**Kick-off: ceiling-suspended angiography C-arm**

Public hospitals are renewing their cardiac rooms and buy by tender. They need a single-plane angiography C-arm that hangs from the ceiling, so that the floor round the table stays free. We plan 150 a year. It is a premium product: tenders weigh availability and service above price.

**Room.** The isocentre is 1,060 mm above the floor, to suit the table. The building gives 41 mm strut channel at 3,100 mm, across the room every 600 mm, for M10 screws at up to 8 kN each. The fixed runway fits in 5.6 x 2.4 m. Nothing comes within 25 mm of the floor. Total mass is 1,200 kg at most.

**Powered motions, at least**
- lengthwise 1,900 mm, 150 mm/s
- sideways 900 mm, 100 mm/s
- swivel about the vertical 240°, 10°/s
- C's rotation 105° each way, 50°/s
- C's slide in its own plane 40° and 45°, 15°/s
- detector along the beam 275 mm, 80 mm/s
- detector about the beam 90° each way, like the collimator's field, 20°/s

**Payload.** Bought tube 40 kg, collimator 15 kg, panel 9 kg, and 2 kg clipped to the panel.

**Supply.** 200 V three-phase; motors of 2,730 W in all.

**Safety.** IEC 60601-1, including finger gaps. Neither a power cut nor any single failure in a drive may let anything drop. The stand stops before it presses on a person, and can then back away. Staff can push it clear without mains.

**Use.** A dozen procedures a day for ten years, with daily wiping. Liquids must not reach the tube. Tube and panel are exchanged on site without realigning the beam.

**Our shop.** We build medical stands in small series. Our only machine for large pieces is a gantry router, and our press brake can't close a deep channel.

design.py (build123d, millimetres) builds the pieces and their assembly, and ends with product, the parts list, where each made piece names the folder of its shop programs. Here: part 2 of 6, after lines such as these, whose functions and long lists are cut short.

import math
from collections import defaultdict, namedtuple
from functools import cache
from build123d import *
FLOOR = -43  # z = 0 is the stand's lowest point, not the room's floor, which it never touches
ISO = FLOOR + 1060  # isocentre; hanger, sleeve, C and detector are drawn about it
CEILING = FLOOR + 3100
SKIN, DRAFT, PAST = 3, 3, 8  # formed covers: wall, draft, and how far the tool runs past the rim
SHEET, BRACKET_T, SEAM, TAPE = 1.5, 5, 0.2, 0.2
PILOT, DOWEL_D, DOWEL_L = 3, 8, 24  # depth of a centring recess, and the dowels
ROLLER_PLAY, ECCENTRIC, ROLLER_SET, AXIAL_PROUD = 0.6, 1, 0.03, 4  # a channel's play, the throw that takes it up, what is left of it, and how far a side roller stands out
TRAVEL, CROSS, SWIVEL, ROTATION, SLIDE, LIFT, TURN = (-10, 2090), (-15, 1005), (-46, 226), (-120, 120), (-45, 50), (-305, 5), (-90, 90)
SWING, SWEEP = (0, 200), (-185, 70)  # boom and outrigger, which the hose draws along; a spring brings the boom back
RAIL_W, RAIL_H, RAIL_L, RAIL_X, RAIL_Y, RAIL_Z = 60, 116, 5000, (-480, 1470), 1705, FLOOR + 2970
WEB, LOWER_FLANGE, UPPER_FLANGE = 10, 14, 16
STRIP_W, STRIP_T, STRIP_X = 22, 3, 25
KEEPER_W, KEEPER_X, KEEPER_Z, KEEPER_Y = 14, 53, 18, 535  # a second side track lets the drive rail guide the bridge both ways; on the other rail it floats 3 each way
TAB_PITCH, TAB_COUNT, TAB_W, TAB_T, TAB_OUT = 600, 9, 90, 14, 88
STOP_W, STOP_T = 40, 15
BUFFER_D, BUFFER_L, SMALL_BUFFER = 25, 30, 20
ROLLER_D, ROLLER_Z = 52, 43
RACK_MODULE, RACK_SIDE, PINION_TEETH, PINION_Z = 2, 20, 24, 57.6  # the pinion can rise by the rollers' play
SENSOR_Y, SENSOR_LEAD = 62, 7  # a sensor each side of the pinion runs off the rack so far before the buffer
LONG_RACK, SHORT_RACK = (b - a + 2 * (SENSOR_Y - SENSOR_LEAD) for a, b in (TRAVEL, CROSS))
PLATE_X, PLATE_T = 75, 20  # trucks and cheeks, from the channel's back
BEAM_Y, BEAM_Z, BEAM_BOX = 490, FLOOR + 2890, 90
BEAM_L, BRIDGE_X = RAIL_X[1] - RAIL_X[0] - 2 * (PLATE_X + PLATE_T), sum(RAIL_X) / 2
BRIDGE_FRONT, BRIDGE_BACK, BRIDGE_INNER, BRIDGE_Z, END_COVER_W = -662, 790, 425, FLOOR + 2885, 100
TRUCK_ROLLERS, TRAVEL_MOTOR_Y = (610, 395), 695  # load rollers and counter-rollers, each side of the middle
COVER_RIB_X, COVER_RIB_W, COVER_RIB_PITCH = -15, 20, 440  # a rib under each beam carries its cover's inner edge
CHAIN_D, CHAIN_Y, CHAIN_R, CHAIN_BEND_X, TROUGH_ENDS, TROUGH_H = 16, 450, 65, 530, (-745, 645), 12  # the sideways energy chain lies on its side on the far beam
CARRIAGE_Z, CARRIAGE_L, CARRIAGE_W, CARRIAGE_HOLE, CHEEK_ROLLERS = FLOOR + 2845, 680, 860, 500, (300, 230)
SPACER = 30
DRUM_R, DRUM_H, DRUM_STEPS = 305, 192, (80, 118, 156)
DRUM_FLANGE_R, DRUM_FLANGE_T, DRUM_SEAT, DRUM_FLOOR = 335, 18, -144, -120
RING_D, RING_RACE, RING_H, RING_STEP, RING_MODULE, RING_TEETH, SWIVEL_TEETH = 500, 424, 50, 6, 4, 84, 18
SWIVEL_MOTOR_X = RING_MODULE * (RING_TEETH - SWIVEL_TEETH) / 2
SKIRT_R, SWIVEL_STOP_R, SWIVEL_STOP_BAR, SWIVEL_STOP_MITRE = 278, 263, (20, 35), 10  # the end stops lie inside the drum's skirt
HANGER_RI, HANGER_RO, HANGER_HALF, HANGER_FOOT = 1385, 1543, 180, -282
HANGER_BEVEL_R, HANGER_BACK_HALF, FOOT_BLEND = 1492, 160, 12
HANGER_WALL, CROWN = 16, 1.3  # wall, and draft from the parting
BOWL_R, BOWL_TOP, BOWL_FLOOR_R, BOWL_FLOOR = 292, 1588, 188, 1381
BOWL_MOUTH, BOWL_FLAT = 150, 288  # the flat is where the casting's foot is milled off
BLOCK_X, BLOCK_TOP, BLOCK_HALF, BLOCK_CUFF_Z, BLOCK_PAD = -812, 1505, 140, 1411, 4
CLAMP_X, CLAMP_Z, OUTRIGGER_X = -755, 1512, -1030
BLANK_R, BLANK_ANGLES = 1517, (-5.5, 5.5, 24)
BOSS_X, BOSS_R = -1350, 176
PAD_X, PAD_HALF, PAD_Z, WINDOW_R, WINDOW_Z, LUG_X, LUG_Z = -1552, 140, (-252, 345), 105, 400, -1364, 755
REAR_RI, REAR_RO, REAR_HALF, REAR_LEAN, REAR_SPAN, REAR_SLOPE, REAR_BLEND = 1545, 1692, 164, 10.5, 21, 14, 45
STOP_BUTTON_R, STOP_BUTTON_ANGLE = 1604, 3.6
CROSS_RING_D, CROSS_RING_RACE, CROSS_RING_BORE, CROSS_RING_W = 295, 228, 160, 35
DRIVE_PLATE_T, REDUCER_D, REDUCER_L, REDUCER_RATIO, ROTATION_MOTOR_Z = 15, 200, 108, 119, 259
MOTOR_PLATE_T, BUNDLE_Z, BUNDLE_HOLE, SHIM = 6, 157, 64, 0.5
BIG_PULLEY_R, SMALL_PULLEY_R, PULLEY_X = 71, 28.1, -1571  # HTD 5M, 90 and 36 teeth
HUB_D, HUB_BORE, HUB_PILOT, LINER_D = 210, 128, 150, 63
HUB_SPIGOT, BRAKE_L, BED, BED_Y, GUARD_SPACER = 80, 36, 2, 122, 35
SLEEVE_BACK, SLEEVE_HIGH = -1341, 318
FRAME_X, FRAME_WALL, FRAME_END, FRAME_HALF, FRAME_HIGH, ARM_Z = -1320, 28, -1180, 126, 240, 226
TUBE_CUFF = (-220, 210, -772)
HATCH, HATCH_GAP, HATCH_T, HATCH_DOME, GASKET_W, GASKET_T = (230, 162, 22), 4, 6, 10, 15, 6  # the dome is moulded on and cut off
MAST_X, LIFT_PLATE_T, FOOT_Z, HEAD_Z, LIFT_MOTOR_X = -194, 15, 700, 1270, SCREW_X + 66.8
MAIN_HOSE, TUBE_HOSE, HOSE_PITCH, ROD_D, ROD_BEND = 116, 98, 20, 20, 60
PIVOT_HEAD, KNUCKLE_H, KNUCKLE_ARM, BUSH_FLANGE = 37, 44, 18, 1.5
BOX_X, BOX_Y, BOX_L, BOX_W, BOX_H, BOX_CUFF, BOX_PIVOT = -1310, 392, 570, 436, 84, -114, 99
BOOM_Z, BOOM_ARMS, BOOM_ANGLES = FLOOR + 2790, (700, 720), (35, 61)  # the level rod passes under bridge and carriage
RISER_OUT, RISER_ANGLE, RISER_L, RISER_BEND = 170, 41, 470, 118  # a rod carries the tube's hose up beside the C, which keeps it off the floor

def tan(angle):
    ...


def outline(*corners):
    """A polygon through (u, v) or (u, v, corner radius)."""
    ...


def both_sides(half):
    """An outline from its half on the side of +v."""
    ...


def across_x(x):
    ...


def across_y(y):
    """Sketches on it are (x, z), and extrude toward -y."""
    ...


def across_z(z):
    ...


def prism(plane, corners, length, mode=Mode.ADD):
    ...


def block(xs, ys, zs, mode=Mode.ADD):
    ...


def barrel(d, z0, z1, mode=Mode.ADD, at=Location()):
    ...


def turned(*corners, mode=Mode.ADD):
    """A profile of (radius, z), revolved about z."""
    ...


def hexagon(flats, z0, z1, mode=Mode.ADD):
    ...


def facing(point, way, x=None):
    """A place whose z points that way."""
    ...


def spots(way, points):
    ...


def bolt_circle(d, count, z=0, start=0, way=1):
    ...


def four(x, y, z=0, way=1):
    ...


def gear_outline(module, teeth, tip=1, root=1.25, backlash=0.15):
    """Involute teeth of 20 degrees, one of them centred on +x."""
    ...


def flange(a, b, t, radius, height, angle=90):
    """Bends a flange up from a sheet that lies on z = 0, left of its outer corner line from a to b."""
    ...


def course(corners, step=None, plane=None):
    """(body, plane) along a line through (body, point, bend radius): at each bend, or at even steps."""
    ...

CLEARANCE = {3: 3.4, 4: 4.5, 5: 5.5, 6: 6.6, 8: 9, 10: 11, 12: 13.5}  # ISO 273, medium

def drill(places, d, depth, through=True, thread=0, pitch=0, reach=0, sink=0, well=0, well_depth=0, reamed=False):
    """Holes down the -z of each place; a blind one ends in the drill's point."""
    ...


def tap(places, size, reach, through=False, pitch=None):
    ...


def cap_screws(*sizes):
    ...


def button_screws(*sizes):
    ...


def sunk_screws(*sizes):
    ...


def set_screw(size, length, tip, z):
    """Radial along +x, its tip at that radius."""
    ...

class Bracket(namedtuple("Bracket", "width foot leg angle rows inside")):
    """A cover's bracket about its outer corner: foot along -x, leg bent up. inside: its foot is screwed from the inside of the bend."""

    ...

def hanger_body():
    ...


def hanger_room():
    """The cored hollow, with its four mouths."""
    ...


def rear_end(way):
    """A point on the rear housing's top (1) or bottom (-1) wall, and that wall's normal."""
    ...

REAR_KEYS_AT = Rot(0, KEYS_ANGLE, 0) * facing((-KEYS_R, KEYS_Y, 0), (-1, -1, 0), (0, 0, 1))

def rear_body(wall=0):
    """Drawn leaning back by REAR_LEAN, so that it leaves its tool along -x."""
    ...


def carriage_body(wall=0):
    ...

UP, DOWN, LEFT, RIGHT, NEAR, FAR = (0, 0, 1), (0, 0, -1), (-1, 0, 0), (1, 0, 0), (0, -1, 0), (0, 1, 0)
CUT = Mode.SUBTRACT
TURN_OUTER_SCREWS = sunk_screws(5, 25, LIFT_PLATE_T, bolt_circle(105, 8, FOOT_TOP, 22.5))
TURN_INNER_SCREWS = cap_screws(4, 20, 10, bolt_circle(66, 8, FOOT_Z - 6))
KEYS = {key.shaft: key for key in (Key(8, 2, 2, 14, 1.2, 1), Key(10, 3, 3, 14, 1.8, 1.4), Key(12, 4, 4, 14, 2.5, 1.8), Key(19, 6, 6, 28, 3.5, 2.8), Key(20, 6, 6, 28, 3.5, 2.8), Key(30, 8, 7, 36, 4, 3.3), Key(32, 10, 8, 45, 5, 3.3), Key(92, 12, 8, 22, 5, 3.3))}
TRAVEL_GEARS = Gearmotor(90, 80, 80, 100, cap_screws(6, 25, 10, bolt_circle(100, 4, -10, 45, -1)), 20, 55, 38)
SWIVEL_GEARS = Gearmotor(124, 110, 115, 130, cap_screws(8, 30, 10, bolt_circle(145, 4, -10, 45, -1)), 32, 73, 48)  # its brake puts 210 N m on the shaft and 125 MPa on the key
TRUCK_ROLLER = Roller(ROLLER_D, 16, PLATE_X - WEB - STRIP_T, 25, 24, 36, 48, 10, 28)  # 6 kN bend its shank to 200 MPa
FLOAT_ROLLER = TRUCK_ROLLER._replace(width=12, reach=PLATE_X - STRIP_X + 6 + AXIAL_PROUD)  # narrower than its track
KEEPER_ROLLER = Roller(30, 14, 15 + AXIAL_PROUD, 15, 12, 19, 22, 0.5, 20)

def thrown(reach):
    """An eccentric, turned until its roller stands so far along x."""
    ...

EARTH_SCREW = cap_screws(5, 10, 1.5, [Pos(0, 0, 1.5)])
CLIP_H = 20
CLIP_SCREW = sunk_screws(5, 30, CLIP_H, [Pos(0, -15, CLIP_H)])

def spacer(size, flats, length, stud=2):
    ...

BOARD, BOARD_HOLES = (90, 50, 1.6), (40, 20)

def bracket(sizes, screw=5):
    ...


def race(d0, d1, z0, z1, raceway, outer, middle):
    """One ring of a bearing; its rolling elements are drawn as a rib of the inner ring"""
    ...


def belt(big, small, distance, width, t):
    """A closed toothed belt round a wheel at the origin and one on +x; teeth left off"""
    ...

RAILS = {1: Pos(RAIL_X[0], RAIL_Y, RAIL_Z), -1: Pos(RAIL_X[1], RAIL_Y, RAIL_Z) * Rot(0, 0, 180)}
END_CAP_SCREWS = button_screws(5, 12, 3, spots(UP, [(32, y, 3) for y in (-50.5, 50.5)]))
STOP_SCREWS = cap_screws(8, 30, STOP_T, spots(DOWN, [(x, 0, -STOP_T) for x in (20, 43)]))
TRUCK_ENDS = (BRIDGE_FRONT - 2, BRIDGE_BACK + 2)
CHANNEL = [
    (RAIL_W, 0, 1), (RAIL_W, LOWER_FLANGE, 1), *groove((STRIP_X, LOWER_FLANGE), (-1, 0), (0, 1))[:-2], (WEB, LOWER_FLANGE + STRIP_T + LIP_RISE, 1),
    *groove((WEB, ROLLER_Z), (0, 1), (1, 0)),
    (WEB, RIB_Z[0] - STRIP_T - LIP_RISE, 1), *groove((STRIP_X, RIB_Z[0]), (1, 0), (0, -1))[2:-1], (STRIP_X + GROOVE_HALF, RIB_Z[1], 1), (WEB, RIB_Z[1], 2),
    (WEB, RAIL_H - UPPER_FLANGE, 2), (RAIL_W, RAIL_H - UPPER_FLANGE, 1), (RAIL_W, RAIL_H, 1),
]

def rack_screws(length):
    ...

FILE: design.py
def rack(length):
    """Module 2, teeth down, a gap at its middle."""
    pitch, top = math.pi * RACK_MODULE, RAIL_H - UPPER_FLANGE
    tip, count = top - RACK_SIDE, int(length / 2 / pitch - 0.5)
    wide, narrow = pitch / 4 + RACK_MODULE * tan(20), pitch / 4 - 1.25 * RACK_MODULE * tan(20)
    gaps = [(k * pitch + y, tip + z) for k in range(-count, count + 1) for y, z in ((-wide, 0), (-narrow, 2.25 * RACK_MODULE), (narrow, 2.25 * RACK_MODULE), (wide, 0))]
    with BuildPart() as bar:
        extrude(across_x(RAIL_W - RACK_SIDE) * Face(Wire.make_polygon([(-length / 2, top), (-length / 2, tip), *gaps, (length / 2, tip), (length / 2, top)])), RACK_SIDE, dir=RIGHT)
        tap(rack_screws(length).below(UPPER_FLANGE), 6, 10)
    return bar.part


def make_long_rack():
    return rack(LONG_RACK)


def make_short_rack():
    return rack(SHORT_RACK)


@cache
def make_rail_cap():
    with BuildPart() as cap:
        prism(Plane.XY, both_sides([(0, RAIL_H / 2, 2), (RAIL_W, RAIL_H / 2, 2)]), 3)
        END_CAP_SCREWS.clear()
    return cap.part


@cache
def make_rail_stop():
    with BuildPart() as stop:
        prism(across_z(-STOP_T), both_sides([(2, STOP_W / 2, 3), (100, STOP_W / 2, 3)]), STOP_T)
        STOP_SCREWS.clear()
    return stop.part


# ---------------------------------------------------------------- bridge

TRUCKS = {hand: Pos(0, -RAIL_Y, 0) * place for hand, place in RAILS.items()}
CHEEKS = [Pos(0, -way * BEAM_Y, BEAM_Z) * Rot(0, 0, way * 90) for way in (1, -1)]
BEAMS = [Pos(BRIDGE_X, 0, 0) * place for place in CHEEKS]
BEAM_BOSSES = [(x, z) for x in (16 - BEAM_BOX, -6) for z in (16, RAIL_H - 16)]
BEAM_DROP, COVER_DROP, PLATE_IN = BEAM_Z - RAIL_Z, BRIDGE_Z - RAIL_Z, PLATE_X + PLATE_T
BEAM_SCREWS = sunk_screws(10, 40, PLATE_T, spots(LEFT, [(PLATE_X, way * (BEAM_Y - x), BEAM_DROP + z) for way in (-1, 1) for x, z in BEAM_BOSSES]))
CROSS_BUFFERS = spots(RIGHT, [(PLATE_IN, way * (BEAM_Y - PLATE_X - PLATE_T / 2), -35) for way in (-1, 1)])
COVER_HALF, COVER_SCREW_Z, COVER_END_H = BEAM_L / 2 + PLATE_T + SHEET, 69, 100  # a driver reaches the screws under the rail
TRUCK_EARTH = facing((PLATE_IN, 690, -30), RIGHT, NEAR)
TROUGH_AT = Pos(BEAM_Y - CHAIN_Y - CHAIN_R, 0, RAIL_H)
TROUGH_SCREWS = button_screws(5, 10, SHEET, spots(UP, [(0, y, SHEET) for y in (TROUGH_ENDS[0] + 15, -200, TROUGH_ENDS[1] - 15)]))
CHAIN_ARM_AT, CHAIN_ARM_T = Pos(PLATE_X + PLATE_T / 2, 0, RAIL_H + SPACER), 10
ARM_SPACERS = spots(UP, [(0, y, -SPACER) for y in (-20, 20)])
ARM_SCREWS = cap_screws(5, 20, CHAIN_ARM_T, [Pos(0, 0, SPACER + CHAIN_ARM_T) * place for place in ARM_SPACERS])
BEAM_CLIP, ARM_CLIP = TROUGH_AT * facing((-CHAIN_R, 0, SHEET), UP, FAR), facing((BEAM_Y - CHAIN_Y - CHAIN_ARM_AT.position.X, 0, 0), DOWN, FAR)
COVER_ROWS = {"front": (-640, -455), "back": (455, 765), "end": (-340, 0, 340)}
RIB_SCREWS = button_screws(5, 10, SHEET, spots(DOWN, [(COVER_RIB_X, k * COVER_RIB_PITCH, BRIDGE_Z - BEAM_Z) for k in (-1, 0, 1)]))
KEEPERS = [Pos(0, way * KEEPER_Y, 35.5) for way in (-1, 1)]
KEEPER_SEAT = facing((KEEPER_X - STRIP_T - ROLLER_SET - KEEPER_ROLLER.d / 2, 0, 0), DOWN, FAR)
KEEPER_SCREWS = cap_screws(8, 35, PLATE_T, spots(RIGHT, [(PLATE_IN, y, PLATE_T / 2) for y in (-11, 11)]))


def motor_seat(y):
    return facing((PLATE_IN, y, PINION_Z), LEFT, UP)


def sensor_seats(y):
    return spots(RIGHT, [(PLATE_IN, y + way * SENSOR_Y, RAIL_H - UPPER_FLANGE - 8) for way in (-1, 1)])


def roller_seats(ys):
    """The load rollers on the lower track, and the counter-rollers that are set against the upper one."""
    fixed, eccentric = ([facing((PLATE_X, way * y, ROLLER_Z), LEFT, UP) for way in (-1, 1)] for y in ys)
    return fixed, [seat * thrown(ROLLER_PLAY - ROLLER_SET) for seat in eccentric]


def travel_buffers(hand):
    return [facing((PLATE_X + PLATE_T / 2, hand * y, -8), (0, hand * way, 0)) for y, way in zip(TRUCK_ENDS, (-1, 1))]


def bridge_cover_screws(hand, rows):
    return button_screws(5, 10, SHEET, spots(LEFT, [(PLATE_X - SHEET, hand * y, COVER_DROP + COVER_SCREW_Z) for y in rows]))


def drive_seat(y):
    barrel(TRAVEL_GEARS.pilot + 0.6, -1, PLATE_T + 1, CUT, motor_seat(y))  # the mesh is set in this play
    TRAVEL_GEARS.screws.at(motor_seat(y)).tap(PLATE_T)
    tap(sensor_seats(y), 12, PLATE_T, True, 1)


def truck(hand):
    front, back = TRUCK_ENDS
    side = [(front, BEAM_DROP + 55, 3), (front + 8, BEAM_DROP + 45, 10), (front + 8, BEAM_DROP, 12), (back - 8, BEAM_DROP, 12), (back - 8, BEAM_DROP + 45, 10), (back, BEAM_DROP + 55, 3), (back, 112, 5), (618, 112, 10), (598, 72, 10), (365, 72, 10), (315, 20, 20), (-315, 20, 20), (-365, 72, 10), (front + 20, 72, 10), (front, 20, 5)]
    with BuildPart() as plate:
        prism(across_x(PLATE_X), [(hand * y, z, r) for y, z, r in side], PLATE_T)
        BEAM_SCREWS.clear()
        tap(CROSS_BUFFERS, 8, PLATE_T, True)
        tap(travel_buffers(hand), 8, 15)
        bridge_cover_screws(hand, sum(COVER_ROWS.values(), ())).tap()
        if hand > 0:
            TRUCK_ROLLER.holes(*roller_seats(TRUCK_ROLLERS))
            KEEPER_SCREWS.at(*KEEPERS).clear()
            drive_seat(TRAVEL_MOTOR_Y)
            EARTH_SCREW.at(TRUCK_EARTH).tap()
        else:
            FLOAT_ROLLER.holes([], sum(roller_seats(TRUCK_ROLLERS), []))
    return plate.part


def make_drive_truck():
    return truck(1)


def make_guide_truck():
    return truck(-1)


@cache
def make_keeper_block():
    """Holds an upright roller inside the drive rail, against the second side track."""
    with BuildPart() as keeper:
        prism(Plane.XY, both_sides([(PLATE_X, 21), (KEEPER_SEAT.position.X - 14, 21, 8)]), PLATE_T)
        KEEPER_ROLLER.holes([], [KEEPER_SEAT])
        KEEPER_SCREWS.tap()
    return keeper.part


def beam_section():
    a, b = 8 - BEAM_BOX, RAIL_H - 10
    hollow = outline((a, 44, 6), (a + 30, 10, 6), (-30, 10, 6), (0, 44, 6), (0, RAIL_H - 44, 6), (-30, b, 6), (a + 30, b, 6), (a, RAIL_H - 44, 6))
    rib = [(COVER_RIB_X + x, z, 1) for z, x in both_sides([(0, -COVER_RIB_W / 2), (BRIDGE_Z + SHEET - BEAM_Z, -COVER_RIB_W / 2)])]
    return across_y(BEAM_L / 2) * Face(outline((-BEAM_BOX, 0, 3), *rib, *CHANNEL, (-BEAM_BOX, RAIL_H, 3)).outer_wire(), [hollow.outer_wire()])


@cache
def make_cross_beam():
    with BuildPart() as beam:
        extrude(beam_section(), BEAM_L, dir=NEAR)
        tap([facing((x, way * BEAM_L / 2, z), (0, way, 0)) for way in (-1, 1) for x, z in BEAM_BOSSES], 10, 24)
        rack_screws(SHORT_RACK).clear()
        CLIP_SCREW.at(BEAM_CLIP)._replace(grip=CLIP_H + SHEET).tap()
        TROUGH_SCREWS.at(TROUGH_AT).tap(19)
        RIB_SCREWS.tap()
    return beam.part


def make_chain_trough():
    half, (a, b) = CHAIN_R + CHAIN_D / 2 + 7, TROUGH_ENDS
    with BuildPart() as trough:
        block((2 * SHEET - half, half - 2 * SHEET), (a, b), (0, SHEET))
        flange((half, a), (half, b), SHEET, SHEET, TROUGH_H)
        flange((-half, b), (-half, a), SHEET, SHEET, TROUGH_H)
        TROUGH_SCREWS.clear()
        CLIP_SCREW.at(TROUGH_AT.inverse() * BEAM_CLIP).clear(CLIP_H, SHEET)
    return trough.part


def make_chain_arm():
    with BuildPart() as arm:
        prism(Plane.XY, both_sides([(10, 30, 5), (-10, 30, 5), (ARM_CLIP.position.X - 24, 10, 5)]), CHAIN_ARM_T)
        ARM_SCREWS.clear()
        CLIP_SCREW.at(ARM_CLIP).tap(CHAIN_ARM_T)
    return arm.part


def beam_cover(edge, rows):
    """Drawn about the middle of the bridge's underside; edge is the y of its outer face."""
    way, radius = math.copysign(1, edge), 12
    inner, outer, flat = way * BRIDGE_INNER, edge - way * (radius + SHEET), COVER_HALF - 2 * SHEET
    with BuildPart() as cover:
        block((-flat, flat), (inner, outer), (0, SHEET))
        flange((way * flat, edge), (-way * flat, edge), SHEET, radius, 115)
        for side in (-1, 1):
            a, b = sorted((inner, outer - way * 3))[::side]
            flange((side * COVER_HALF, a), (side * COVER_HALF, b), SHEET, SHEET, COVER_END_H)
            prism(across_x(side * (COVER_HALF - SHEET / 2) - SHEET / 2), [(outer - way * 4, 5), (edge - way * 2, 5, 9), (edge - way * 2, COVER_END_H), (outer - way * 4, COVER_END_H)], SHEET)
            block((side * (flat - 24), side * (flat + 0.5)), (edge - 1.8, edge + 1.8), (50, 120), CUT)
            drill(spots((side, 0, 0), [(side * COVER_HALF, y, COVER_SCREW_Z) for y in rows]), 6, SHEET)
        drill(RIB_SCREWS.at(Pos(0, 0, -BRIDGE_Z) * CHEEKS[way > 0]).seats, 6, SHEET)
    return cover.part


def make_front_bridge_cover():
    return beam_cover(BRIDGE_FRONT, COVER_ROWS["front"])


def make_back_bridge_cover():
    return beam_cover(BRIDGE_BACK, COVER_ROWS["back"])


@cache
def make_end_bridge_cover():
    half, short = BRIDGE_INNER - 1.5, 375
    with BuildPart() as cover:
        prism(Plane.XY, both_sides([(2 * SHEET, half), (48, half), (48, short, 3), (END_COVER_W - 2 * SHEET, short)]), SHEET)
        flange((0, half), (0, -half), SHEET, SHEET, COVER_END_H)
        flange((END_COVER_W, -short), (END_COVER_W, short), SHEET, SHEET, 80)
        drill(spots(LEFT, [(0, y, COVER_SCREW_Z) for y in COVER_ROWS["end"]]), 6, SHEET)
    return cover.part


# ---------------------------------------------------------------- carriage and swivel

CARRIAGE = Pos(0, 0, CARRIAGE_Z)
CHEEK_FOOT = CARRIAGE_Z + PLATE_T - BEAM_Z
CHEEK_SCREWS = cap_screws(10, 40, PLATE_T, spots(DOWN, [(PLATE_X + PLATE_T / 2, y, CHEEK_FOOT - PLATE_T) for y in (-315, -265, -120, 120, 265, 315)]))
DRUM_SCREWS = cap_screws(10, 35, DRUM_FLANGE_T, bolt_circle(644, 12, -DRUM_FLANGE_T, 15, -1))
CARRIAGE_SPACERS = four(300, 360, 0, -1)
CARRIAGE_COVER_SCREWS = button_screws(5, 12, SKIN, four(300, 360, -SPACER - SKIN, -1))
SWIVEL_MOTOR = facing((SWIVEL_MOTOR_X, 0, DRUM_FLOOR), DOWN, RIGHT)
DRUM_EARTH = Pos(-233, 0, DRUM_FLOOR)
RING_FOOT, RING_SEAT, RACE_SEAT, SWIVEL_SEAT = DRUM_SEAT - RING_H - RING_STEP, RING_D + 0.1, RING_RACE + 0.1, SWIVEL_GEARS.pilot + 0.02
OUTER_RING_SCREWS = cap_screws(12, 45, DRUM_FLOOR - DRUM_SEAT, bolt_circle(466, 12, DRUM_FLOOR, 15))
INNER_RING_SCREWS = cap_screws(12, 60, 37, bolt_circle(388, 12, RING_FOOT + 37, 15))
ACCESS_HOLES = [place * Pos(0, 0, DRUM_FLOOR - 4 - place.position.Z) for place in INNER_RING_SCREWS.seats[3::6]]  # the swivel brings each of the stand's screws under one
NIPPLES = [Rot(0, 0, 15) * place for place in OUTER_RING_SCREWS.below(OUTER_RING_SCREWS.grip)[2::6]]
SWIVEL_LUG = Rot(0, 0, 180) * Pos(SWIVEL_STOP_R, 0, ISO + BOWL_TOP - CARRIAGE_Z)
SWIVEL_STOPS = [Rot(0, 0, 180 + end + way * 2 * SWIVEL_STOP_MITRE) * facing((SWIVEL_STOP_R, 0, DRUM_SEAT - PILOT), DOWN, RIGHT) for end, way in zip(SWIVEL, (-1, 1))]
SWIVEL_STOP_HALF = SWIVEL_STOP_R * tan(SWIVEL_STOP_MITRE) - SMALL_BUFFER / 2 / math.cos(math.radians(SWIVEL_STOP_MITRE))
SWIVEL_STOP_ENDS = [facing((0, way * SWIVEL_STOP_HALF, SWIVEL_STOP_BAR[1] - SMALL_BUFFER / 2), (-tan(SWIVEL_STOP_MITRE), way, 0)) for way in (-1, 1)]
SWIVEL_STOP_SCREWS = cap_screws(8, 50, SWIVEL_STOP_BAR[1], spots(UP, [(0, y, SWIVEL_STOP_BAR[1]) for y in (-14, 14)]))


def make_carriage_plate():
    with BuildPart() as plate:
        with BuildSketch():
            RectangleRounded(CARRIAGE_L, CARRIAGE_W, 10)
            Circle(CARRIAGE_HOLE / 2, mode=CUT)
        extrude(amount=PLATE_T)
        CHEEK_SCREWS.at(*(CARRIAGE.inverse() * place for place in CHEEKS)).clear()
        DRUM_SCREWS.tap(PLATE_T)
        tap(CARRIAGE_SPACERS, 5, 12)
    return plate.part


@cache
def make_carriage_cheek(stock=0):
    half = [(CARRIAGE_L / 2, CHEEK_FOOT - stock), (CARRIAGE_L / 2, 74, 10), (130, 74, 20), (90, RAIL_H, 10)]
    with BuildPart() as cheek:
        prism(across_x(PLATE_X), [*half, *[(-y, z, *r) for y, z, *r in half[::-1]]], PLATE_T)
        TRUCK_ROLLER.holes(*roller_seats(CHEEK_ROLLERS))
        CHEEK_SCREWS.tap()
        tap([CHAIN_ARM_AT * place for place in ARM_SPACERS], 5, 12)
        drive_seat(0)
    return cheek.part


def drum_body(stock=0):
    """The casting: a stepped cup with a flange, a recess that centres the slewing ring, and a pad for the motor."""
    outside, radius, top = [], DRUM_R, DRUM_FLANGE_T
    for depth in (*DRUM_STEPS, DRUM_H):
        radius -= (depth - top) * tan(1.5)
        outside += [(radius, -depth), (radius - 3, -depth - 3)] if depth < DRUM_H else [(radius, -depth, 2)]
        radius, top = radius - 3, depth + 3
    seat, floor = DRUM_SEAT - stock, DRUM_FLOOR + stock
    lean = lambda r, way: r + way * stock / 4
    under = [(281, -DRUM_H, 2), *[(SKIRT_R, seat - PILOT - 4)] * (not stock), (SKIRT_R, seat - PILOT), (lean(RING_SEAT / 2, -2), seat - PILOT), (lean(RING_SEAT / 2, -3), seat), (lean(214, 1), seat), (213, DRUM_SEAT + 4), (62, DRUM_SEAT + 4, 3)]
    above = [(60, DRUM_FLOOR - 4, 3), (218, DRUM_FLOOR - 4), (lean(219, 1), floor), (lean(247, -1), floor), (248, DRUM_FLOOR - 4), (279, DRUM_FLOOR - 4, 8), (288 + stock * 9 / 124, stock)]
    with BuildPart(mode=Mode.PRIVATE) as drum:
        turned((DRUM_FLANGE_R + stock / 18, stock), (DRUM_FLANGE_R - 1, -DRUM_FLANGE_T), (DRUM_R, -DRUM_FLANGE_T, 5), *outside, *under, *above)
        with BuildSketch(across_z(DRUM_FLOOR - 5)):
            with Locations((SWIVEL_MOTOR_X, 0)):
                RectangleRounded(SWIVEL_GEARS.flange + 8, SWIVEL_GEARS.flange + 8, 10)
        extrude(amount=5 + stock, taper=10)
    return drum.part


def make_swivel_drum():
    with BuildPart() as drum:
        add(drum_body())
        barrel(SWIVEL_SEAT, -1, 30, CUT, SWIVEL_MOTOR)  # the pinion goes into mesh through it, on its motor
        DRUM_SCREWS.clear()
        EARTH_SCREW.at(DRUM_EARTH).tap()
        drill([place * Rot(180, 0, 0) for place in OUTER_RING_SCREWS.below(OUTER_RING_SCREWS.grip)], CLEARANCE[12], OUTER_RING_SCREWS.grip)
        tap([place * Rot(180, 0, 0) for place in SWIVEL_GEARS.screws.at(SWIVEL_MOTOR).below(30)], SWIVEL_GEARS.screws.size, 20, True)
        drill(ACCESS_HOLES, 24, DRUM_FLOOR - DRUM_SEAT - 8)
        drill([place * Pos(0, 0, OUTER_RING_SCREWS.grip) for place in NIPPLES], 20, OUTER_RING_SCREWS.grip)
        SWIVEL_STOP_SCREWS.at(*SWIVEL_STOPS).tap(DRUM_FLOOR - 4 - DRUM_SEAT + PILOT)
    return drum.part


@cache
def make_swivel_stop():
    """One stands on the hanger with a buffer at each end, and two hang under the drum."""
    width, height = SWIVEL_STOP_BAR
    with BuildPart() as stop:
        prism(Plane.XY, both_sides([(x, SWIVEL_STOP_HALF + x * tan(SWIVEL_STOP_MITRE)) for x in (-width / 2, width / 2)]), height)
        SWIVEL_STOP_SCREWS.clear()
        tap(SWIVEL_STOP_ENDS, 6, 10)
    return stop.part


@cache
def make_grease_nipple():
    with BuildPart() as nipple:
        turned((0, -5.5), (3, -5.5), (3, 3), (2.4, 6), (3.25, 7.5), (2, 10.5), (0, 10.5))
        hexagon(7, 0, 3)
    return nipple.part


def make_carriage_cover():
    with BuildPart() as cover:
        add(carriage_body())
        add(carriage_body(SKIN), mode=CUT)
        barrel(2 * DRUM_R + 14, -50, 0, CUT)
        CARRIAGE_COVER_SCREWS.clear()
    return cover.part


def make_slewing_outer_ring():
    with BuildPart() as ring:
        race(0, RING_D, DRUM_SEAT - RING_H, DRUM_SEAT, RING_RACE, True, DRUM_SEAT - 28)
        OUTER_RING_SCREWS.tap()
        tap(NIPPLES, 6, 8)
    return ring.part


def make_slewing_gear_ring():
    with BuildPart() as ring:
        race(300, 0, RING_FOOT, RING_FOOT + RING_H, RING_RACE, False, DRUM_SEAT - 28)
        extrude(across_z(RING_FOOT) * gear_outline(RING_MODULE, RING_TEETH, 1.25, 0.8, -0.15), RING_H, dir=UP, mode=CUT)
        INNER_RING_SCREWS.clear(well=13)
    return ring.part


# ---------------------------------------------------------------- ceiling box and hoses

ISOCENTRE = Pos(0, 0, ISO)
BOX = Pos(BOX_X, BOX_Y, CEILING - BOX_H)
BOX_PLATE_T = 15
BOX_TONGUE, BOX_CHANNELS = 140, [RAIL_Y - k * TAB_PITCH - BOX_Y for k in (3, 2)]  # half the width of the plate's tongue, which reaches past the cover to a second channel; both are in line with the rails' screws
BOX_CUFF_AT = facing((BOX_CUFF, 0, 0), DOWN, RIGHT)
BLOCK_CUFF_AT = facing((BLOCK_X - BLOCK_PAD, 0, BLOCK_CUFF_Z), LEFT, UP)
SLEEVE_CUFF_AT = facing((-1160, 155, 155 * tan(DRAFT) - SLEEVE_HIGH), (0, tan(DRAFT), -1), RIGHT)
CUFF_PLATE_AT, CUFF_PLATE_T = SLEEVE_CUFF_AT * facing((0, 0, -SKIN), DOWN, RIGHT), 6
HATCH_AT = facing(TUBE_CUFF, FAR, RIGHT) * Pos(0, 0, HATCH_GAP)
TUBE_CUFF_AT = HATCH_AT * Pos(0, 0, HATCH_T)
CUFF_FLOOR, CUFF_L, CUFF_HOLE = 20, 50, 76
BULKHEAD_AT = Pos(BOX_CUFF, 0, BOX_H - BOX_PLATE_T)
BULKHEAD_SCREWS = cap_screws(5, 16, 4, four(48, 48, -4, -1))
POST_L = 94
POST_AT = Pos(BOX_PIVOT, 0, BOX_H - BOX_PLATE_T - 16 - POST_L)
POST_RING = Pos(0, 0, POST_L + 16 - FOOT_Z)  # the boom swings in the same bearing as the detector
POST_SET = set_screw(8, 10, ROD_D / 2, 12)
POST_PIN = set_screw(8, 35, -15, 32)  # across the rod, which hangs on it
DOG_Z, DOG_T, DOG_HALF, DOG_REACH, STOP_POST, CASSETTE_D, CASSETTE_H = POST_L - 18, 6, 10, 76, 35, 176, 20
CASSETTE_TOP = POST_L + 16 - STOP_POST
DOG_SCREWS = sunk_screws(5, 16, DOG_T, bolt_circle(62, 4, DOG_Z, 22.5, -1))
STOP_POSTS = [Rot(0, 0, angle) * facing((DOG_REACH, way * (DOG_HALF + 6.5), POST_L + 16), DOWN, RIGHT) for angle, way in zip((*SWING, sum(SWING) / 2 + 180), (-1, 1, 0))]
CASSETTE_SCREWS = cap_screws(8, 35, CASSETTE_H, [place * Pos(0, 0, STOP_POST + CASSETTE_H) for place in STOP_POSTS])
ARBOR_SCREW = cap_screws(6, 20, 12, [facing((32, 0, CASSETTE_TOP - CASSETTE_H - 5.5), RIGHT)])
CLAMP_AT = Pos(CLAMP_X, 0, CLAMP_Z)
CLAMP_SCREWS = cap_screws(8, 35, KNUCKLE_ARM, four(14, 18, KNUCKLE_ARM))
KNUCKLE_AT = Pos(OUTRIGGER_X - CLAMP_X, 0, 0)
PIVOT_AT = KNUCKLE_AT * Pos(0, 0, -BUSH_FLANGE - PIVOT_HEAD - 0.5)
PIVOT_TOP = PIVOT_HEAD + KNUCKLE_H + 2 * BUSH_FLANGE + 0.5
PIVOT_SCREW = cap_screws(8, 20, 2, [Pos(0, 0, PIVOT_TOP + 2)])
ROD_Z, ROD_TURN, PIVOT_R = 16, 40, 22
SOCKET = Rot(0, 0, ROD_TURN) * facing((-PIVOT_R, 0, ROD_Z), LEFT, FAR)
SOCKET_SET, SOCKET_PIN = set_screw(8, 10, ROD_D / 2, -PIVOT_R).at(SOCKET), set_screw(8, 30, -14, -PIVOT_R).at(SOCKET * Rot(0, 0, 90))

TIE_GAP = (MAIN_HOSE + ROD_D) / 2 + 0.3
PIVOT = (BOX * POST_AT).position
BOOM = Pos(PIVOT.X, PIVOT.Y, BOOM_Z - TIE_GAP) * facing(Vector(-BOOM_ARMS[0], 0).rotate(Axis.Z, BOOM_ANGLES[0]), Vector(LEFT).rotate(Axis.Z, BOOM_ANGLES[1]), UP)
OUTRIGGER = facing((-1110, 0, ISO + BLOCK_CUFF_Z), Vector(-1, 0, -tan(4)).rotate(Axis.Z, 59), Vector(-tan(4), 0, 1).rotate(Axis.Z, 59))


def along(line, distance, above=0):
    return (line * Pos(above, 0, distance)).position


BOOM_ROD = [Vector(0, 0, 70), Vector(0, 0, BOOM_Z - PIVOT.Z), *(along(BOOM, s, TIE_GAP) - PIVOT for s in (0, BOOM_ARMS[1]))]

CLAMP_POINT = (ISOCENTRE * CLAMP_AT * PIVOT_AT * SOCKET).position
HANGER_ROD = [*(Plane(SOCKET).z_dir * s for s in (-2 * PIVOT_R, 90)), along(OUTRIGGER, 230, TIE_GAP) - CLAMP_POINT, along(OUTRIGGER, 1270, TIE_GAP) - CLAMP_POINT]
BOOM_TIES, OUTRIGGER_TIES = (70, BOOM_ARMS[1] - 40), (295, 735, 1195)
# The main hose is one length. The stretches that boom and outrigger carry are pieces that swing with them; it bends in the spans at both cuffs and between the rods
BOX_SPAN = [("ground", along(BOX * BOX_CUFF_AT, CUFF_FLOOR), 0), ("boom", along(BOX * BOX_CUFF_AT, 140), 0)]
CEILING_HOSE = [("boom", p, r) for p, r in (BOX_SPAN[-1][1:], (along(BOX * BOX_CUFF_AT, 200), 600), ((-1528, 352, FLOOR + 2105), 115), ((-1678, 170, FLOOR + 2105), 115), ((-1708, 138, FLOOR + 2480), 300), (along(BOOM, -90), 150), (along(BOOM, BOOM_ARMS[1] - 10), 0))]
HOSE_KNEES = (Vector(OUTRIGGER_X + 80, 0, ISO + BLOCK_CUFF_Z), Vector(OUTRIGGER_X - 55, -38, ISO + BLOCK_CUFF_Z - 3), along(OUTRIGGER, 150))
BLOCK_SPAN = [("outrigger", along(OUTRIGGER, 240), 0), ("outrigger", HOSE_KNEES[2], 300), ("outrigger", HOSE_KNEES[1], 300), ("hanger", HOSE_KNEES[0], 300), ("hanger", along(ISOCENTRE * BLOCK_CUFF_AT, CUFF_FLOOR), 0)]
HANGER_HOSE = [("outrigger", along(OUTRIGGER, 1215), 0), BLOCK_SPAN[0]]
SLEEVE_HOSE = [("sleeve", p, r) for p, r in ((along(ISOCENTRE * SLEEVE_CUFF_AT, CUFF_FLOOR), 0), (along(ISOCENTRE * SLEEVE_CUFF_AT, 335), 140), ((-940, 196, FLOOR + 428), 0))]
RISER_GAP, RISER_TIES = (TUBE_HOSE + ROD_D) / 2 + 0.3, (RISER_L - 286, RISER_L - 22)
RISER = ISOCENTRE * facing(along(TUBE_CUFF_AT, RISER_OUT), Vector(LEFT).rotate(Axis.Y, RISER_ANGLE), Vector(DOWN).rotate(Axis.Y, RISER_ANGLE))
RISER_FOOT = Pos(-RISER_GAP / math.sin(math.radians(RISER_ANGLE)), 0, 0)
RISER_POINT = (ISOCENTRE * HATCH_AT * RISER_FOOT).position
TUBE_ROD = [Vector(), Vector(0, HATCH_T + RISER_OUT, 0), along(RISER, RISER_L + 10, RISER_GAP) - RISER_POINT]
RISER_HOSE = [("c", along(RISER, RISER_L), 0), ("c", RISER.position, RISER_BEND), ("c", along(ISOCENTRE * TUBE_CUFF_AT, CUFF_FLOOR), 0)]


def cuff_screws(hose, length, wall):
    return cap_screws(5, length, 6 + wall, four(hose / 2 + 2, hose / 2 + 2, 6))


def cuff(hose, round_flange=False):
    with BuildPart() as fitting:
        with BuildSketch():
            Circle(hose / 2 + 35) if round_flange else RectangleRounded(hose + 24, hose + 24, 10)
        extrude(amount=6)
        for way in (-1, 1):
            block((way * 0.5, way * 8), (-hose / 2 - 12, hose / 2 + 12), (6, CUFF_L - 4))  # the lugs at which its halves meet
        turned((0, 6), (hose / 2 + 9, 6), (hose / 2 + 9, 22, 2), (hose / 2 + 5, 22), (hose / 2 + 5, CUFF_L, 2), (0, CUFF_L))
        seat = hose / 2 + 0.05
        turned((0, CUFF_FLOOR), (seat, CUFF_FLOOR), (seat - 0.7, CUFF_FLOOR + 1.8), (seat, CUFF_FLOOR + 7), (seat, CUFF_L), (0, CUFF_L), mode=CUT)  # its barb catches the hose's first rib
        barrel(hose - 22, 0, CUFF_FLOOR, CUT)
        cuff_screws(hose, 16, 0).clear()
    return fitting.part


def make_large_cuff():
    return cuff(MAIN_HOSE)


def make_ceiling_cuff():
    return cuff(MAIN_HOSE, round_flange=True)


@cache
def make_small_cuff():
    return cuff(TUBE_HOSE)


def hose(corners, d):
    """The stretch of a corrugated hose that keeps its shape, drawn from its first end; the span that flexes is one of the cables"""
    planes = [plane for _, plane in course([(body, Vector(p) - Vector(corners[0][1]), r) for body, p, r in corners], HOSE_PITCH / 2)[0]]
    with BuildPart() as tube:
        add(Solid.make_loft([Wire.make_circle(d / 2 - 4 * (k % 2), plane) for k, plane in enumerate(planes)], True), clean=False)
        add(Solid.make_loft([Wire.make_circle(d / 2 - 7, plane) for plane in (planes[0].offset(-1), *planes[2:-2:2], planes[-1].offset(1))], True), clean=False, mode=CUT)
    return tube.part


def make_ceiling_hose():
    return hose(CEILING_HOSE, MAIN_HOSE)


def make_hanger_hose():
    return hose(HANGER_HOSE, MAIN_HOSE)


def make_sleeve_hose():
    return hose(SLEEVE_HOSE, TUBE_HOSE)


def make_tube_hose():
    return hose(RISER_HOSE, TUBE_HOSE)


def tie(hose, gap, width=9, t=1.6):
    with BuildPart() as band:
        add(belt(hose / 2, ROD_D / 2, gap, width, t))
        lean = math.degrees(math.asin((hose - ROD_D) / 2 / gap))
        with Locations(Rot(0, 0, -lean) * Pos(gap * math.cos(math.radians(lean)) / 2, hose / 2 + 4.5, width / 2)):
            Box(12, 8.9, width + 4)  # its head, beside the rod
    return band.part


@cache
def make_hose_tie():
    return tie(MAIN_HOSE, TIE_GAP)


@cache
def make_small_hose_tie():
    return tie(TUBE_HOSE, RISER_GAP)


def rod(points, pin_hole=None):
    planes, path = course([("", p, ROD_BEND) for p in points])
    with BuildPart() as tube:
        with BuildSketch(planes[0][1]):
            Circle(ROD_D / 2)
            Circle(ROD_D / 2 - 3, mode=CUT)
        sweep(path=path)
        if pin_hole:
            drill(pin_hole, 8.2, ROD_D)
    return tube.part


def make_boom_rod():
    return rod(BOOM_ROD, POST_PIN.below(10))


def make_hanger_rod():
    return rod(HANGER_ROD, SOCKET_PIN.at(Pos(-SOCKET.position)).below(ROD_Z - ROD_D / 2))


def make_tube_rod():
    return rod(TUBE_ROD)


@cache
def make_rod_plug():
    with BuildPart() as plug:
        turned((5.5, -14), (6.4, -14), (7.04, -12), (7.04, 0), (12, 0), (12, 4, 2), (5.5, 4, 1))  # its head keeps the ties on
    return plug.part


def rod_end(points):
    return facing(points[-1], points[-1] - points[-2])


def make_boom_post():
    with BuildPart() as post:
        turned((0, 0), (19, 0), (20, 1), (20, POST_L - 15), (23, POST_L - 12), (38, POST_L - 12), (38, POST_L), (27.48, POST_L), (27.48, POST_L + 5), (26.5, POST_L + 6), (0, POST_L + 6))
        drill([facing((0, 0, 0), DOWN)], ROD_D + 0.25, 70, False)
        TURN_INNER_SCREWS.at(POST_RING).tap(12)
        tap(POST_SET.seats, 8, 11, True)
        tap(POST_PIN.seats, 8, 40, True)
        DOG_SCREWS.tap(12)
        ARBOR_SCREW.tap(11)
    return post.part


def make_boom_dog():
    """Meets a post at each end of the boom's swing."""
    with BuildPart() as dog:
        with BuildSketch(across_z(DOG_Z)):
            Circle(42)
            add(outline(*both_sides([(0, DOG_HALF), (DOG_REACH + 10, DOG_HALF, 3)])))
            Circle(23.5, mode=CUT)
        extrude(amount=DOG_T)
        DOG_SCREWS.clear()
    return dog.part


@cache
def make_stop_post():
    return spacer(8, 13, STOP_POST, 1.5)


def make_boom_spring():
    """Swings the boom back to the wall side as soon as the hose lets it."""
    low = CASSETTE_TOP - CASSETTE_H
    with BuildPart() as case:
        barrel(CASSETTE_D, low, CASSETTE_TOP)
        barrel(68.1, low, CASSETTE_TOP, CUT)
        barrel(76.1, low + 1.95, CASSETTE_TOP - 1.95, CUT)
        CASSETTE_SCREWS.clear()
    return case.part


def make_boom_spring_arbor():
    low = CASSETTE_TOP - CASSETTE_H
    with BuildPart() as arbor:
        turned((20.03, low - 11), (34, low - 11), (34, low + 2), (38, low + 2), (38, CASSETTE_TOP - 2), (20.03, CASSETTE_TOP - 2))
        block((32, 40), (-20, 20), (low - 11, low), CUT)
        ARBOR_SCREW.clear()
    return arbor.part


def make_post_collar():
    with BuildPart() as collar:
        turned((22, 0), (33, 0), (33, -4, 2), (22, -4))
    return collar.part


def make_outrigger_pivot():
    with BuildPart() as pivot:
        turned((0, 0), (PIVOT_R - 1, 0), (PIVOT_R, 1), (PIVOT_R, PIVOT_HEAD), (11, PIVOT_HEAD), (9.97, PIVOT_HEAD + 1), (9.97, PIVOT_TOP - 1), (9, PIVOT_TOP), (0, PIVOT_TOP))
        drill([SOCKET], ROD_D + 0.25, 2 * PIVOT_R)
        tap(SOCKET_PIN.seats, 8, 31)
        tap(SOCKET_SET.below(-2), 8, 13, True)
        PIVOT_SCREW.tap()
    return pivot.part


def make_outrigger_knuckle():
    """An arm that carries the outrigger's pivot out over the hose's bend, so that the hose keeps its length as it swings."""
    x = KNUCKLE_AT.position.X
    with BuildPart() as knuckle:
        prism(Plane.XY, both_sides([(28, 32, 6), (-40, 32, 60), (x + 40, 20, 60), (x - 20, 20, 18)]), KNUCKLE_H)
        block((x + 20, 30), (-40, 40), (KNUCKLE_ARM, KNUCKLE_H), CUT)
        barrel(23, 0, KNUCKLE_H, CUT, KNUCKLE_AT)
        CLAMP_SCREWS.clear()
    return knuckle.part


@cache
def make_pivot_bush():
    with BuildPart() as bush:
        turned((10, -15), (11, -15), (11.53, -14), (11.53, 0), (15, 0), (15, BUSH_FLANGE), (11.3, BUSH_FLANGE), (10, 0))
    return bush.part


def box_screws(way):
    z = BOX_H - BOX_PLATE_T / 2 - 1
    return button_screws(5, 12, SHEET, [*spots((0, way, 0), [(x, way * BOX_W / 2, z) for x in (-200, 200)]), *[facing((side * BOX_L / 2, way * 40, z), (side, 0, 0)) for side in (-1, 1)]])


def box_half(way):
    x, y = BOX_L / 2, way * BOX_W / 2
    flat_x, flat_y = x - 2 * SHEET, y - way * 2 * SHEET
    with BuildPart() as half:
        block((-flat_x, flat_x), (way * 0.5, flat_y), (0, SHEET))
        flange((way * (flat_x - 1), y), (-way * (flat_x - 1), y), SHEET, SHEET, BOX_H)
        for side in (-1, 1):
            a, b = sorted((way * 0.5, flat_y - way))[::side]
            flange((side * x, a), (side * x, b), SHEET, SHEET, BOX_H)
        barrel(MAIN_HOSE - 16, -1, 3, CUT, Pos(BOX_CUFF, 0, 0))
        barrel(44, -1, 3, CUT, Pos(BOX_PIVOT, 0, 0))
        drill([p for p in cuff_screws(MAIN_HOSE, 16, 0).at(BOX_CUFF_AT).below(6) if p.position.Y * way > 0], 5.5, SHEET)
        drill(box_screws(way).seats, 6, SHEET)
        if way < 0:
            block((-BOX_TONGUE - 6, BOX_TONGUE + 6), (y - 1, y + 2), (BOX_H - BOX_PLATE_T - 0.5, BOX_H + 1), CUT)  # lets the plate's tongue out
    return half.part


def make_front_box_cover():
    return box_half(-1)


def make_back_box_cover():
    return box_half(1)


def make_ceiling_plate():
    x, y, end = BOX_L / 2 - SHEET, BOX_W / 2 - SHEET, BOX_CHANNELS[0] - 25
    with BuildPart() as plate:
        with BuildSketch(across_z(BOX_H)):
            add(outline((-x, y, 8), (x, y, 8), (x, -y, 8), (BOX_TONGUE, -y, 5), (BOX_TONGUE, end, 8), (-BOX_TONGUE, end, 8), (-BOX_TONGUE, -y, 5), (-x, -y, 8)))
            with Locations((BOX_CUFF, 0)):
                Circle(46, mode=CUT)
            with Locations((BOX_PIVOT, 0)):
                Circle(42, mode=CUT)
        extrude(amount=-BOX_PLATE_T)
        for way in (-1, 1):
            box_screws(way).tap()
        BULKHEAD_SCREWS.at(BULKHEAD_AT).tap(BOX_PLATE_T)
        TURN_OUTER_SCREWS.at(POST_AT * POST_RING).clear()
        tap([POST_AT * place for place in STOP_POSTS], 8, BOX_PLATE_T, True)
        drill(spots(UP, [(side * out, at, BOX_H) for side in (-1, 1) for out, at in zip((110, 240), BOX_CHANNELS)]), 11, BOX_PLATE_T)  # M10 to the strut channel
    return plate.part


def make_bulkhead_connector():
    with BuildPart() as connector:
        prism(across_z(-4), both_sides([(-57, 57, 8), (57, 57, 8)]), 4)
        barrel(90, -20, BOX_PLATE_T)
        BULKHEAD_SCREWS.clear()
    return connector.part


# ---------------------------------------------------------------- hanger and rotation drive

HEAD = Pos(0, 0, CARRIAGE_Z - ISO)
JOINT_FACE = facing((BOSS_X, 0, 0), RIGHT, UP)
DRIVE_FACE = facing((PAD_X, 0, 0), LEFT, UP)
PULLEY_Z, CROSS_RING_SEAT = PAD_X - PULLEY_X, CROSS_RING_D + 0.3  # the bolted ring bears on the floor of its seat only
HUB_FOOT, HUB_TOP = PAD_X + BRAKE_L + REDUCER_L + SHIM - BOSS_X, FRAME_X - BOSS_X
HUB_NOSE = HUB_FOOT - 5
ROTATION_MOTOR_AT, BUNDLE_AT = Pos(ROTATION_MOTOR_Z, 0, DRIVE_PLATE_T), Pos(BUNDLE_Z, 0, DRIVE_PLATE_T)
ROTATION_PLUG = facing((62, 0, -110), RIGHT)
BRAKE_KEY_Z = 1 - BRAKE_L / 2
BRAKE_PLUG = Rot(0, 0, -45) * facing((REDUCER_D / 2 + 10, 0, BRAKE_KEY_Z), RIGHT)
LINER_END = PULLEY_X - 28 - BOSS_X
CROSS_RING_SCREWS = cap_screws(10, 45, 24, bolt_circle(270, 12, -11, 15))
FRAME_SCREWS = cap_screws(10, 75, HUB_TOP + FRAME_WALL, bolt_circle(184, 12, HUB_TOP + FRAME_WALL, 15))
HUB_SCREWS = cap_screws(10, 30, 16 + SHIM, bolt_circle(100, 8, HUB_FOOT + 16))
DRIVE_PLATE_SCREWS = cap_screws(10, 35, DRIVE_PLATE_T + BED, spots(UP, [(x, y, DRIVE_PLATE_T) for x in (-130, 110, 215, 320) for y in (-BED_Y, BED_Y)]))
REDUCER_SCREWS = cap_screws(8, 65, DRIVE_PLATE_T + BRAKE_L, bolt_circle(180, 8, DRIVE_PLATE_T, 22.5))
ROTATION_MOTOR_SCREWS = sunk_screws(6, 20, MOTOR_PLATE_T, bolt_circle(90, 4, MOTOR_PLATE_T, 45))
MOTOR_PLATE_SCREWS = cap_screws(8, 20, MOTOR_PLATE_T, four(30, 62, MOTOR_PLATE_T))
FORK_SCREWS = cap_screws(5, 14, BRACKET_T, spots(UP, [(x, -96, DRIVE_PLATE_T + BRACKET_T) for x in (282, 326)]))
BIG_PULLEY_SCREWS = cap_screws(5, 20, 10, bolt_circle(80, 6, PULLEY_Z + 10))
GUARD_SPACERS = spots(UP, [(x, way * y, DRIVE_PLATE_T) for x, y in ((-60, 68), (95, 80)) for way in (-1, 1)])
BELT_GUARD_SCREWS = button_screws(5, 12, SKIN, [place * Pos(0, 0, GUARD_SPACER + SKIN) for place in GUARD_SPACERS])
HUB_MOUTH = JOINT_FACE * Pos(0, 0, HUB_TOP - 16)
ROTOR_KEY_Z = 19
SMALL_PULLEY_SET = KEYS[19].set_screw(6, 10, ROTOR_KEY_Z)
REAR = Rot(0, REAR_LEAN, 0)
REAR_BOARD, REAR_EARTH = Pos(165, -88, DRIVE_PLATE_T + 10), Pos(165, 85, DRIVE_PLATE_T)
TOP_BRACKET, BOTTOM_BRACKET = Bracket(90, 47, 40, 90 + REAR_SLOPE, (-30, 30), True), Bracket(160, 46, 42, 90 + REAR_SLOPE, (-60, 60), True)
BEVEL_SLOPE = (HANGER_HALF - HANGER_BACK_HALF) / (HANGER_RO - 4 - HANGER_BEVEL_R)
BLANK_SCREWS = button_screws(6, 10, 0, [Rot(0, angle, 0) * facing((-BLANK_R, side * (HANGER_HALF - (BLANK_R - HANGER_BEVEL_R) * BEVEL_SLOPE), 0), (-BEVEL_SLOPE, side, 0)) for angle in BLANK_ANGLES for side in (-1, 1)])  # they close the threads for the shipping frame


def rear_corner(way, x):
    """Where the inside of the rear housing's top or bottom wall crosses a pad."""
    point, normal = (v.rotate(Axis.Y, REAR_LEAN) for v in rear_end(way))
    return facing((x, 0, point.Z - (SKIN + (x - point.X) * normal.X) / normal.Z), LEFT, (0, 0, way))


REAR_BRACKETS = [(TOP_BRACKET, rear_corner(1, LUG_X)), (BOTTOM_BRACKET, rear_corner(-1, PAD_X + BED))]
STOP_BUTTON_AT = Rot(0, STOP_BUTTON_ANGLE, 0) * facing((-STOP_BUTTON_R, (STOP_BUTTON_R - REAR_RI) * tan(3) - REAR_HALF, 0), (-tan(3), -1, 0), UP)


def make_hanger():
    with BuildPart() as hanger:
        add(hanger_body())
        add(hanger_room(), mode=CUT)
        split(bisect_by=across_z(HANGER_FOOT))
        split(bisect_by=across_x(BOWL_FLAT), keep=Keep.BOTTOM)
        barrel(CROSS_RING_SEAT, -CROSS_RING_W, 1, CUT, JOINT_FACE)
        barrel(RACE_SEAT, RING_FOOT, RING_FOOT + PILOT, CUT, HEAD)
        BLANK_SCREWS.tap(HANGER_WALL)
        INNER_RING_SCREWS.at(HEAD).tap(24)
        SWIVEL_STOP_SCREWS.at(HEAD * SWIVEL_LUG).tap()
        CROSS_RING_SCREWS.at(JOINT_FACE).tap(24)
        DRIVE_PLATE_SCREWS.at(DRIVE_FACE).tap()
        cuff_screws(MAIN_HOSE, 16, 0).at(BLOCK_CUFF_AT).tap()
        CLAMP_SCREWS.at(CLAMP_AT).tap(24)
        for sizes, place in REAR_BRACKETS:
            sizes.feet().at(place).tap()
    return hanger.part


def make_rear_housing():
    with BuildPart() as housing:
        add(rear_body())
        add(rear_body(SKIN), mode=CUT)
        for way in (-1, 1):
            barrel(2 * REAR_RI, 110, 200, CUT, facing((0, 0, 0), (0, way, 0), RIGHT))
        drill([STOP_BUTTON_AT], 22.25, SKIN)  # IEC 60947-5-1, 22 mm
        drill([REAR_KEYS_AT], 14, SKIN)
        for sizes, place in REAR_BRACKETS:
            sizes.cover().at(REAR.inverse() * place).clear()
    return housing.part


def make_top_bracket():
    return bracket(TOP_BRACKET)


def make_bottom_bracket():
    return bracket(BOTTOM_BRACKET)


def make_stop_button():
    with BuildPart() as button:
        turned((0, -40), (10, -40), (10, -14), (11, -14), (11, 0), (17, 0), (17, 3), (9, 3), (9, 8), (15, 8), (15, 16, 5), (0, 17))
    return button.part


def make_stop_button_nut():
    with BuildPart() as nut:
        hexagon(27, -SKIN - 6, -SKIN)
        barrel(22, -12, 0, CUT)
    return nut.part


def make_drive_plate(blank=False):
    with BuildPart() as plate:
        prism(Plane.XY, both_sides([(-150, PAD_HALF - 2, 12), (338, PAD_HALF - 2, 12)]), DRIVE_PLATE_T)
        barrel(100 - 4 * blank, 0, DRIVE_PLATE_T, CUT)
        barrel(BUNDLE_HOLE, -DRIVE_PLATE_T, 0, CUT, BUNDLE_AT)  # the cables come out inside the belt, so that it lifts off over them
        prism(Plane.XY, both_sides([(ROTATION_MOTOR_Z - 48, 44, 8), (350, 44)]), DRIVE_PLATE_T, CUT)
        if not blank:
            for screws in (DRIVE_PLATE_SCREWS, REDUCER_SCREWS):
                screws.clear(depth=DRIVE_PLATE_T)
            for screws in (MOTOR_PLATE_SCREWS.at(ROTATION_MOTOR_AT), FORK_SCREWS):
                screws.tap(DRIVE_PLATE_T)
            EARTH_SCREW.at(REAR_EARTH).tap(DRIVE_PLATE_T)
            tap(GUARD_SPACERS, 5, DRIVE_PLATE_T, True)
            tap([REAR_BOARD * place for place in four(*BOARD_HOLES, -10)], 3, 8)
    return plate.part


@cache
def make_plate_bed():
    """Poured under the drive plate once the reducer is tight on the hub: the bearing alone aligns the drive, however the hanger's pad lies."""
    with BuildPart() as bed:
        block((-145, 333), (BED_Y - 14, BED_Y + 14), (-BED, 0))
        DRIVE_PLATE_SCREWS.clear(DRIVE_PLATE_T)
    return bed.part


def make_belt_guard():
    """Keeps the cables' loop off belt and pulley, and comes off with them in place."""
    with BuildPart() as guard:
        with BuildSketch(across_z(DRIVE_PLATE_T + GUARD_SPACER)):
            add(outline(*both_sides([(-84, 80, 20), (106, 90, 6), (114, 60, 6), (200, 60, 6)])))
            with Locations((BUNDLE_Z, 0)):
                SlotCenterToCenter(2 * BUNDLE_Z, LINER_D + 25, mode=CUT)
        extrude(amount=SKIN)
        BELT_GUARD_SCREWS.clear()
    return guard.part


@cache
def make_guard_spacer():
    return spacer(5, 8, GUARD_SPACER)


def make_motor_plate():
    """Slides 6 each way to tension the belt, and comes out with its motor."""
    with BuildPart() as plate:
        with BuildSketch():
            RectangleRounded(96, 156, 8)
            Circle(35.15, mode=CUT)
            with Locations(*[(seat.position.X, seat.position.Y) for seat in MOTOR_PLATE_SCREWS.seats]):
                SlotCenterToCenter(12, CLEARANCE[8], mode=CUT)
        extrude(amount=MOTOR_PLATE_T)
        ROTATION_MOTOR_SCREWS.clear()
    return plate.part


def make_button_fork():
    """Backs the rear housing's wall on both sides of the stop button."""
    with BuildPart() as fork:
        prism(across_z(DRIVE_PLATE_T), [(270, -82, 4), (322, -82, 10), (342, -68, 10), (432, -68, 8), (432, -155.8, 2), (416, -156.6, 2), (416, -92, 6), (372, -92, 6), (372, -157, 2), (350, -157, 2), (338, -110, 6), (270, -110, 4)], BRACKET_T)
        FORK_SCREWS.clear()
    return fork.part


def make_hub_shim():
    """Chosen from 0.3 to 0.8 thick, to fill the length between hub and reducer."""
    with BuildPart() as shim:
        barrel(130, HUB_FOOT - SHIM, HUB_FOOT)
        barrel(HUB_SPIGOT + 2, HUB_FOOT - SHIM, HUB_FOOT, CUT)
        HUB_SCREWS.clear(16)
    return shim.part


def make_rotation_outer_ring():
    with BuildPart() as ring:
        race(0, CROSS_RING_D, -CROSS_RING_W, 0, CROSS_RING_RACE, True, -CROSS_RING_W / 2)
        CROSS_RING_SCREWS.clear(well=11)
    return ring.part


def make_rotation_inner_ring():
    with BuildPart() as ring:
        race(CROSS_RING_BORE, 0, 1 - CROSS_RING_W, 0, CROSS_RING_RACE, False, -CROSS_RING_W / 2)
        FRAME_SCREWS.tap()
    return ring.part


def make_rotation_hub():
    """Its spigot centres the reducer on the crossed-roller bearing; only then is the drive plate bedded and tightened."""
    seat, pilot, spigot = CROSS_RING_BORE / 2 - 0.02, HUB_PILOT / 2 - 0.1, HUB_SPIGOT / 2 - 0.015
    with BuildPart() as hub:
        turned((LINER_D / 2 + 0.05, HUB_NOSE), (spigot - 1, HUB_NOSE), (spigot, HUB_NOSE + 1), (spigot, HUB_FOOT), (seat - 1, HUB_FOOT), (seat, HUB_FOOT + 1), (seat, 0), (HUB_D / 2, 0), (HUB_D / 2, HUB_TOP), (pilot, HUB_TOP), (pilot, HUB_TOP + 5), (pilot - 1, HUB_TOP + 6), (HUB_BORE / 2 + 1, HUB_TOP + 6), (HUB_BORE / 2, HUB_TOP + 5), (HUB_BORE / 2, HUB_FOOT + 16), (LINER_D / 2 + 0.05, HUB_FOOT + 16))
        FRAME_SCREWS.clear(FRAME_WALL)
        drill([place * Rot(180, 0, 0) for place in HUB_SCREWS.below(16)], 11, 16)
    return hub.part


def make_cable_liner():
    """Keeps the cables off the reducer's fast shaft. They lie loose and unbound from the hub's mouth through it, and round a hanging loop to the drive plate: 1.1 m, which twist 110 degrees a metre."""
    with BuildPart() as liner:
        barrel(LINER_D, LINER_END, HUB_FOOT + 16)
        barrel(LINER_D - 3, LINER_END, HUB_FOOT + 16, CUT)
    return liner.part


def make_liner_bush():
    r = LINER_D / 2 - 1.5
    with BuildPart() as bush:
        turned((r - 1.3, -12), (r - 0.5, -12), (r + 0.04, -10), (r + 0.04, 0), (r + 12, 0), (r + 12, 12, 1), (r - 1.3, 12, 11))
    return bush.part


def make_rotation_brake():
    """Lies between drive plate and reducer, and holds the reducer's own shaft, beyond the belt."""
    with BuildPart() as case:
        turned((46.5, 5), (49.97, 5), (49.97, 0), (REDUCER_D / 2, 0), (REDUCER_D / 2, -BRAKE_L), (50, -BRAKE_L), (50, BRAKE_KEY_Z), (46.5, BRAKE_KEY_Z))
        barrel(150.06, BRAKE_KEY_Z - 12.05, BRAKE_KEY_Z + 12.05, CUT)
        barrel(14, -12, 0, at=BRAKE_PLUG)
        REDUCER_SCREWS.clear(DRIVE_PLATE_T)
    return case.part


def brake_disc(shaft, d, z, half):
    with BuildPart() as disc:
        barrel(d, z - half, z + half)
        KEYS[shaft].cut_bore(z - half, z + half)
    return disc.part


def make_rotation_brake_disc():
    return brake_disc(92, 150, BRAKE_KEY_Z, 12)


def beyond_brake(*corners):
    turned(*[(r, z - BRAKE_L, *blend) for r, z, *blend in corners])


def make_reducer_case():
    with BuildPart() as case:
        beyond_brake((46.03, 5), (49.97, 5), (49.97, 0), (REDUCER_D / 2, 0), (REDUCER_D / 2, -100, 3), (80.03, -100), (80.03, -90.03), (86.03, -90.03), (86.03, -59.97), (46.03, -59.97), (46.03, -45.03), (55.03, -45.03), (55.03, -19.97), (46.03, -19.97))
        REDUCER_SCREWS.tap()
    return case.part
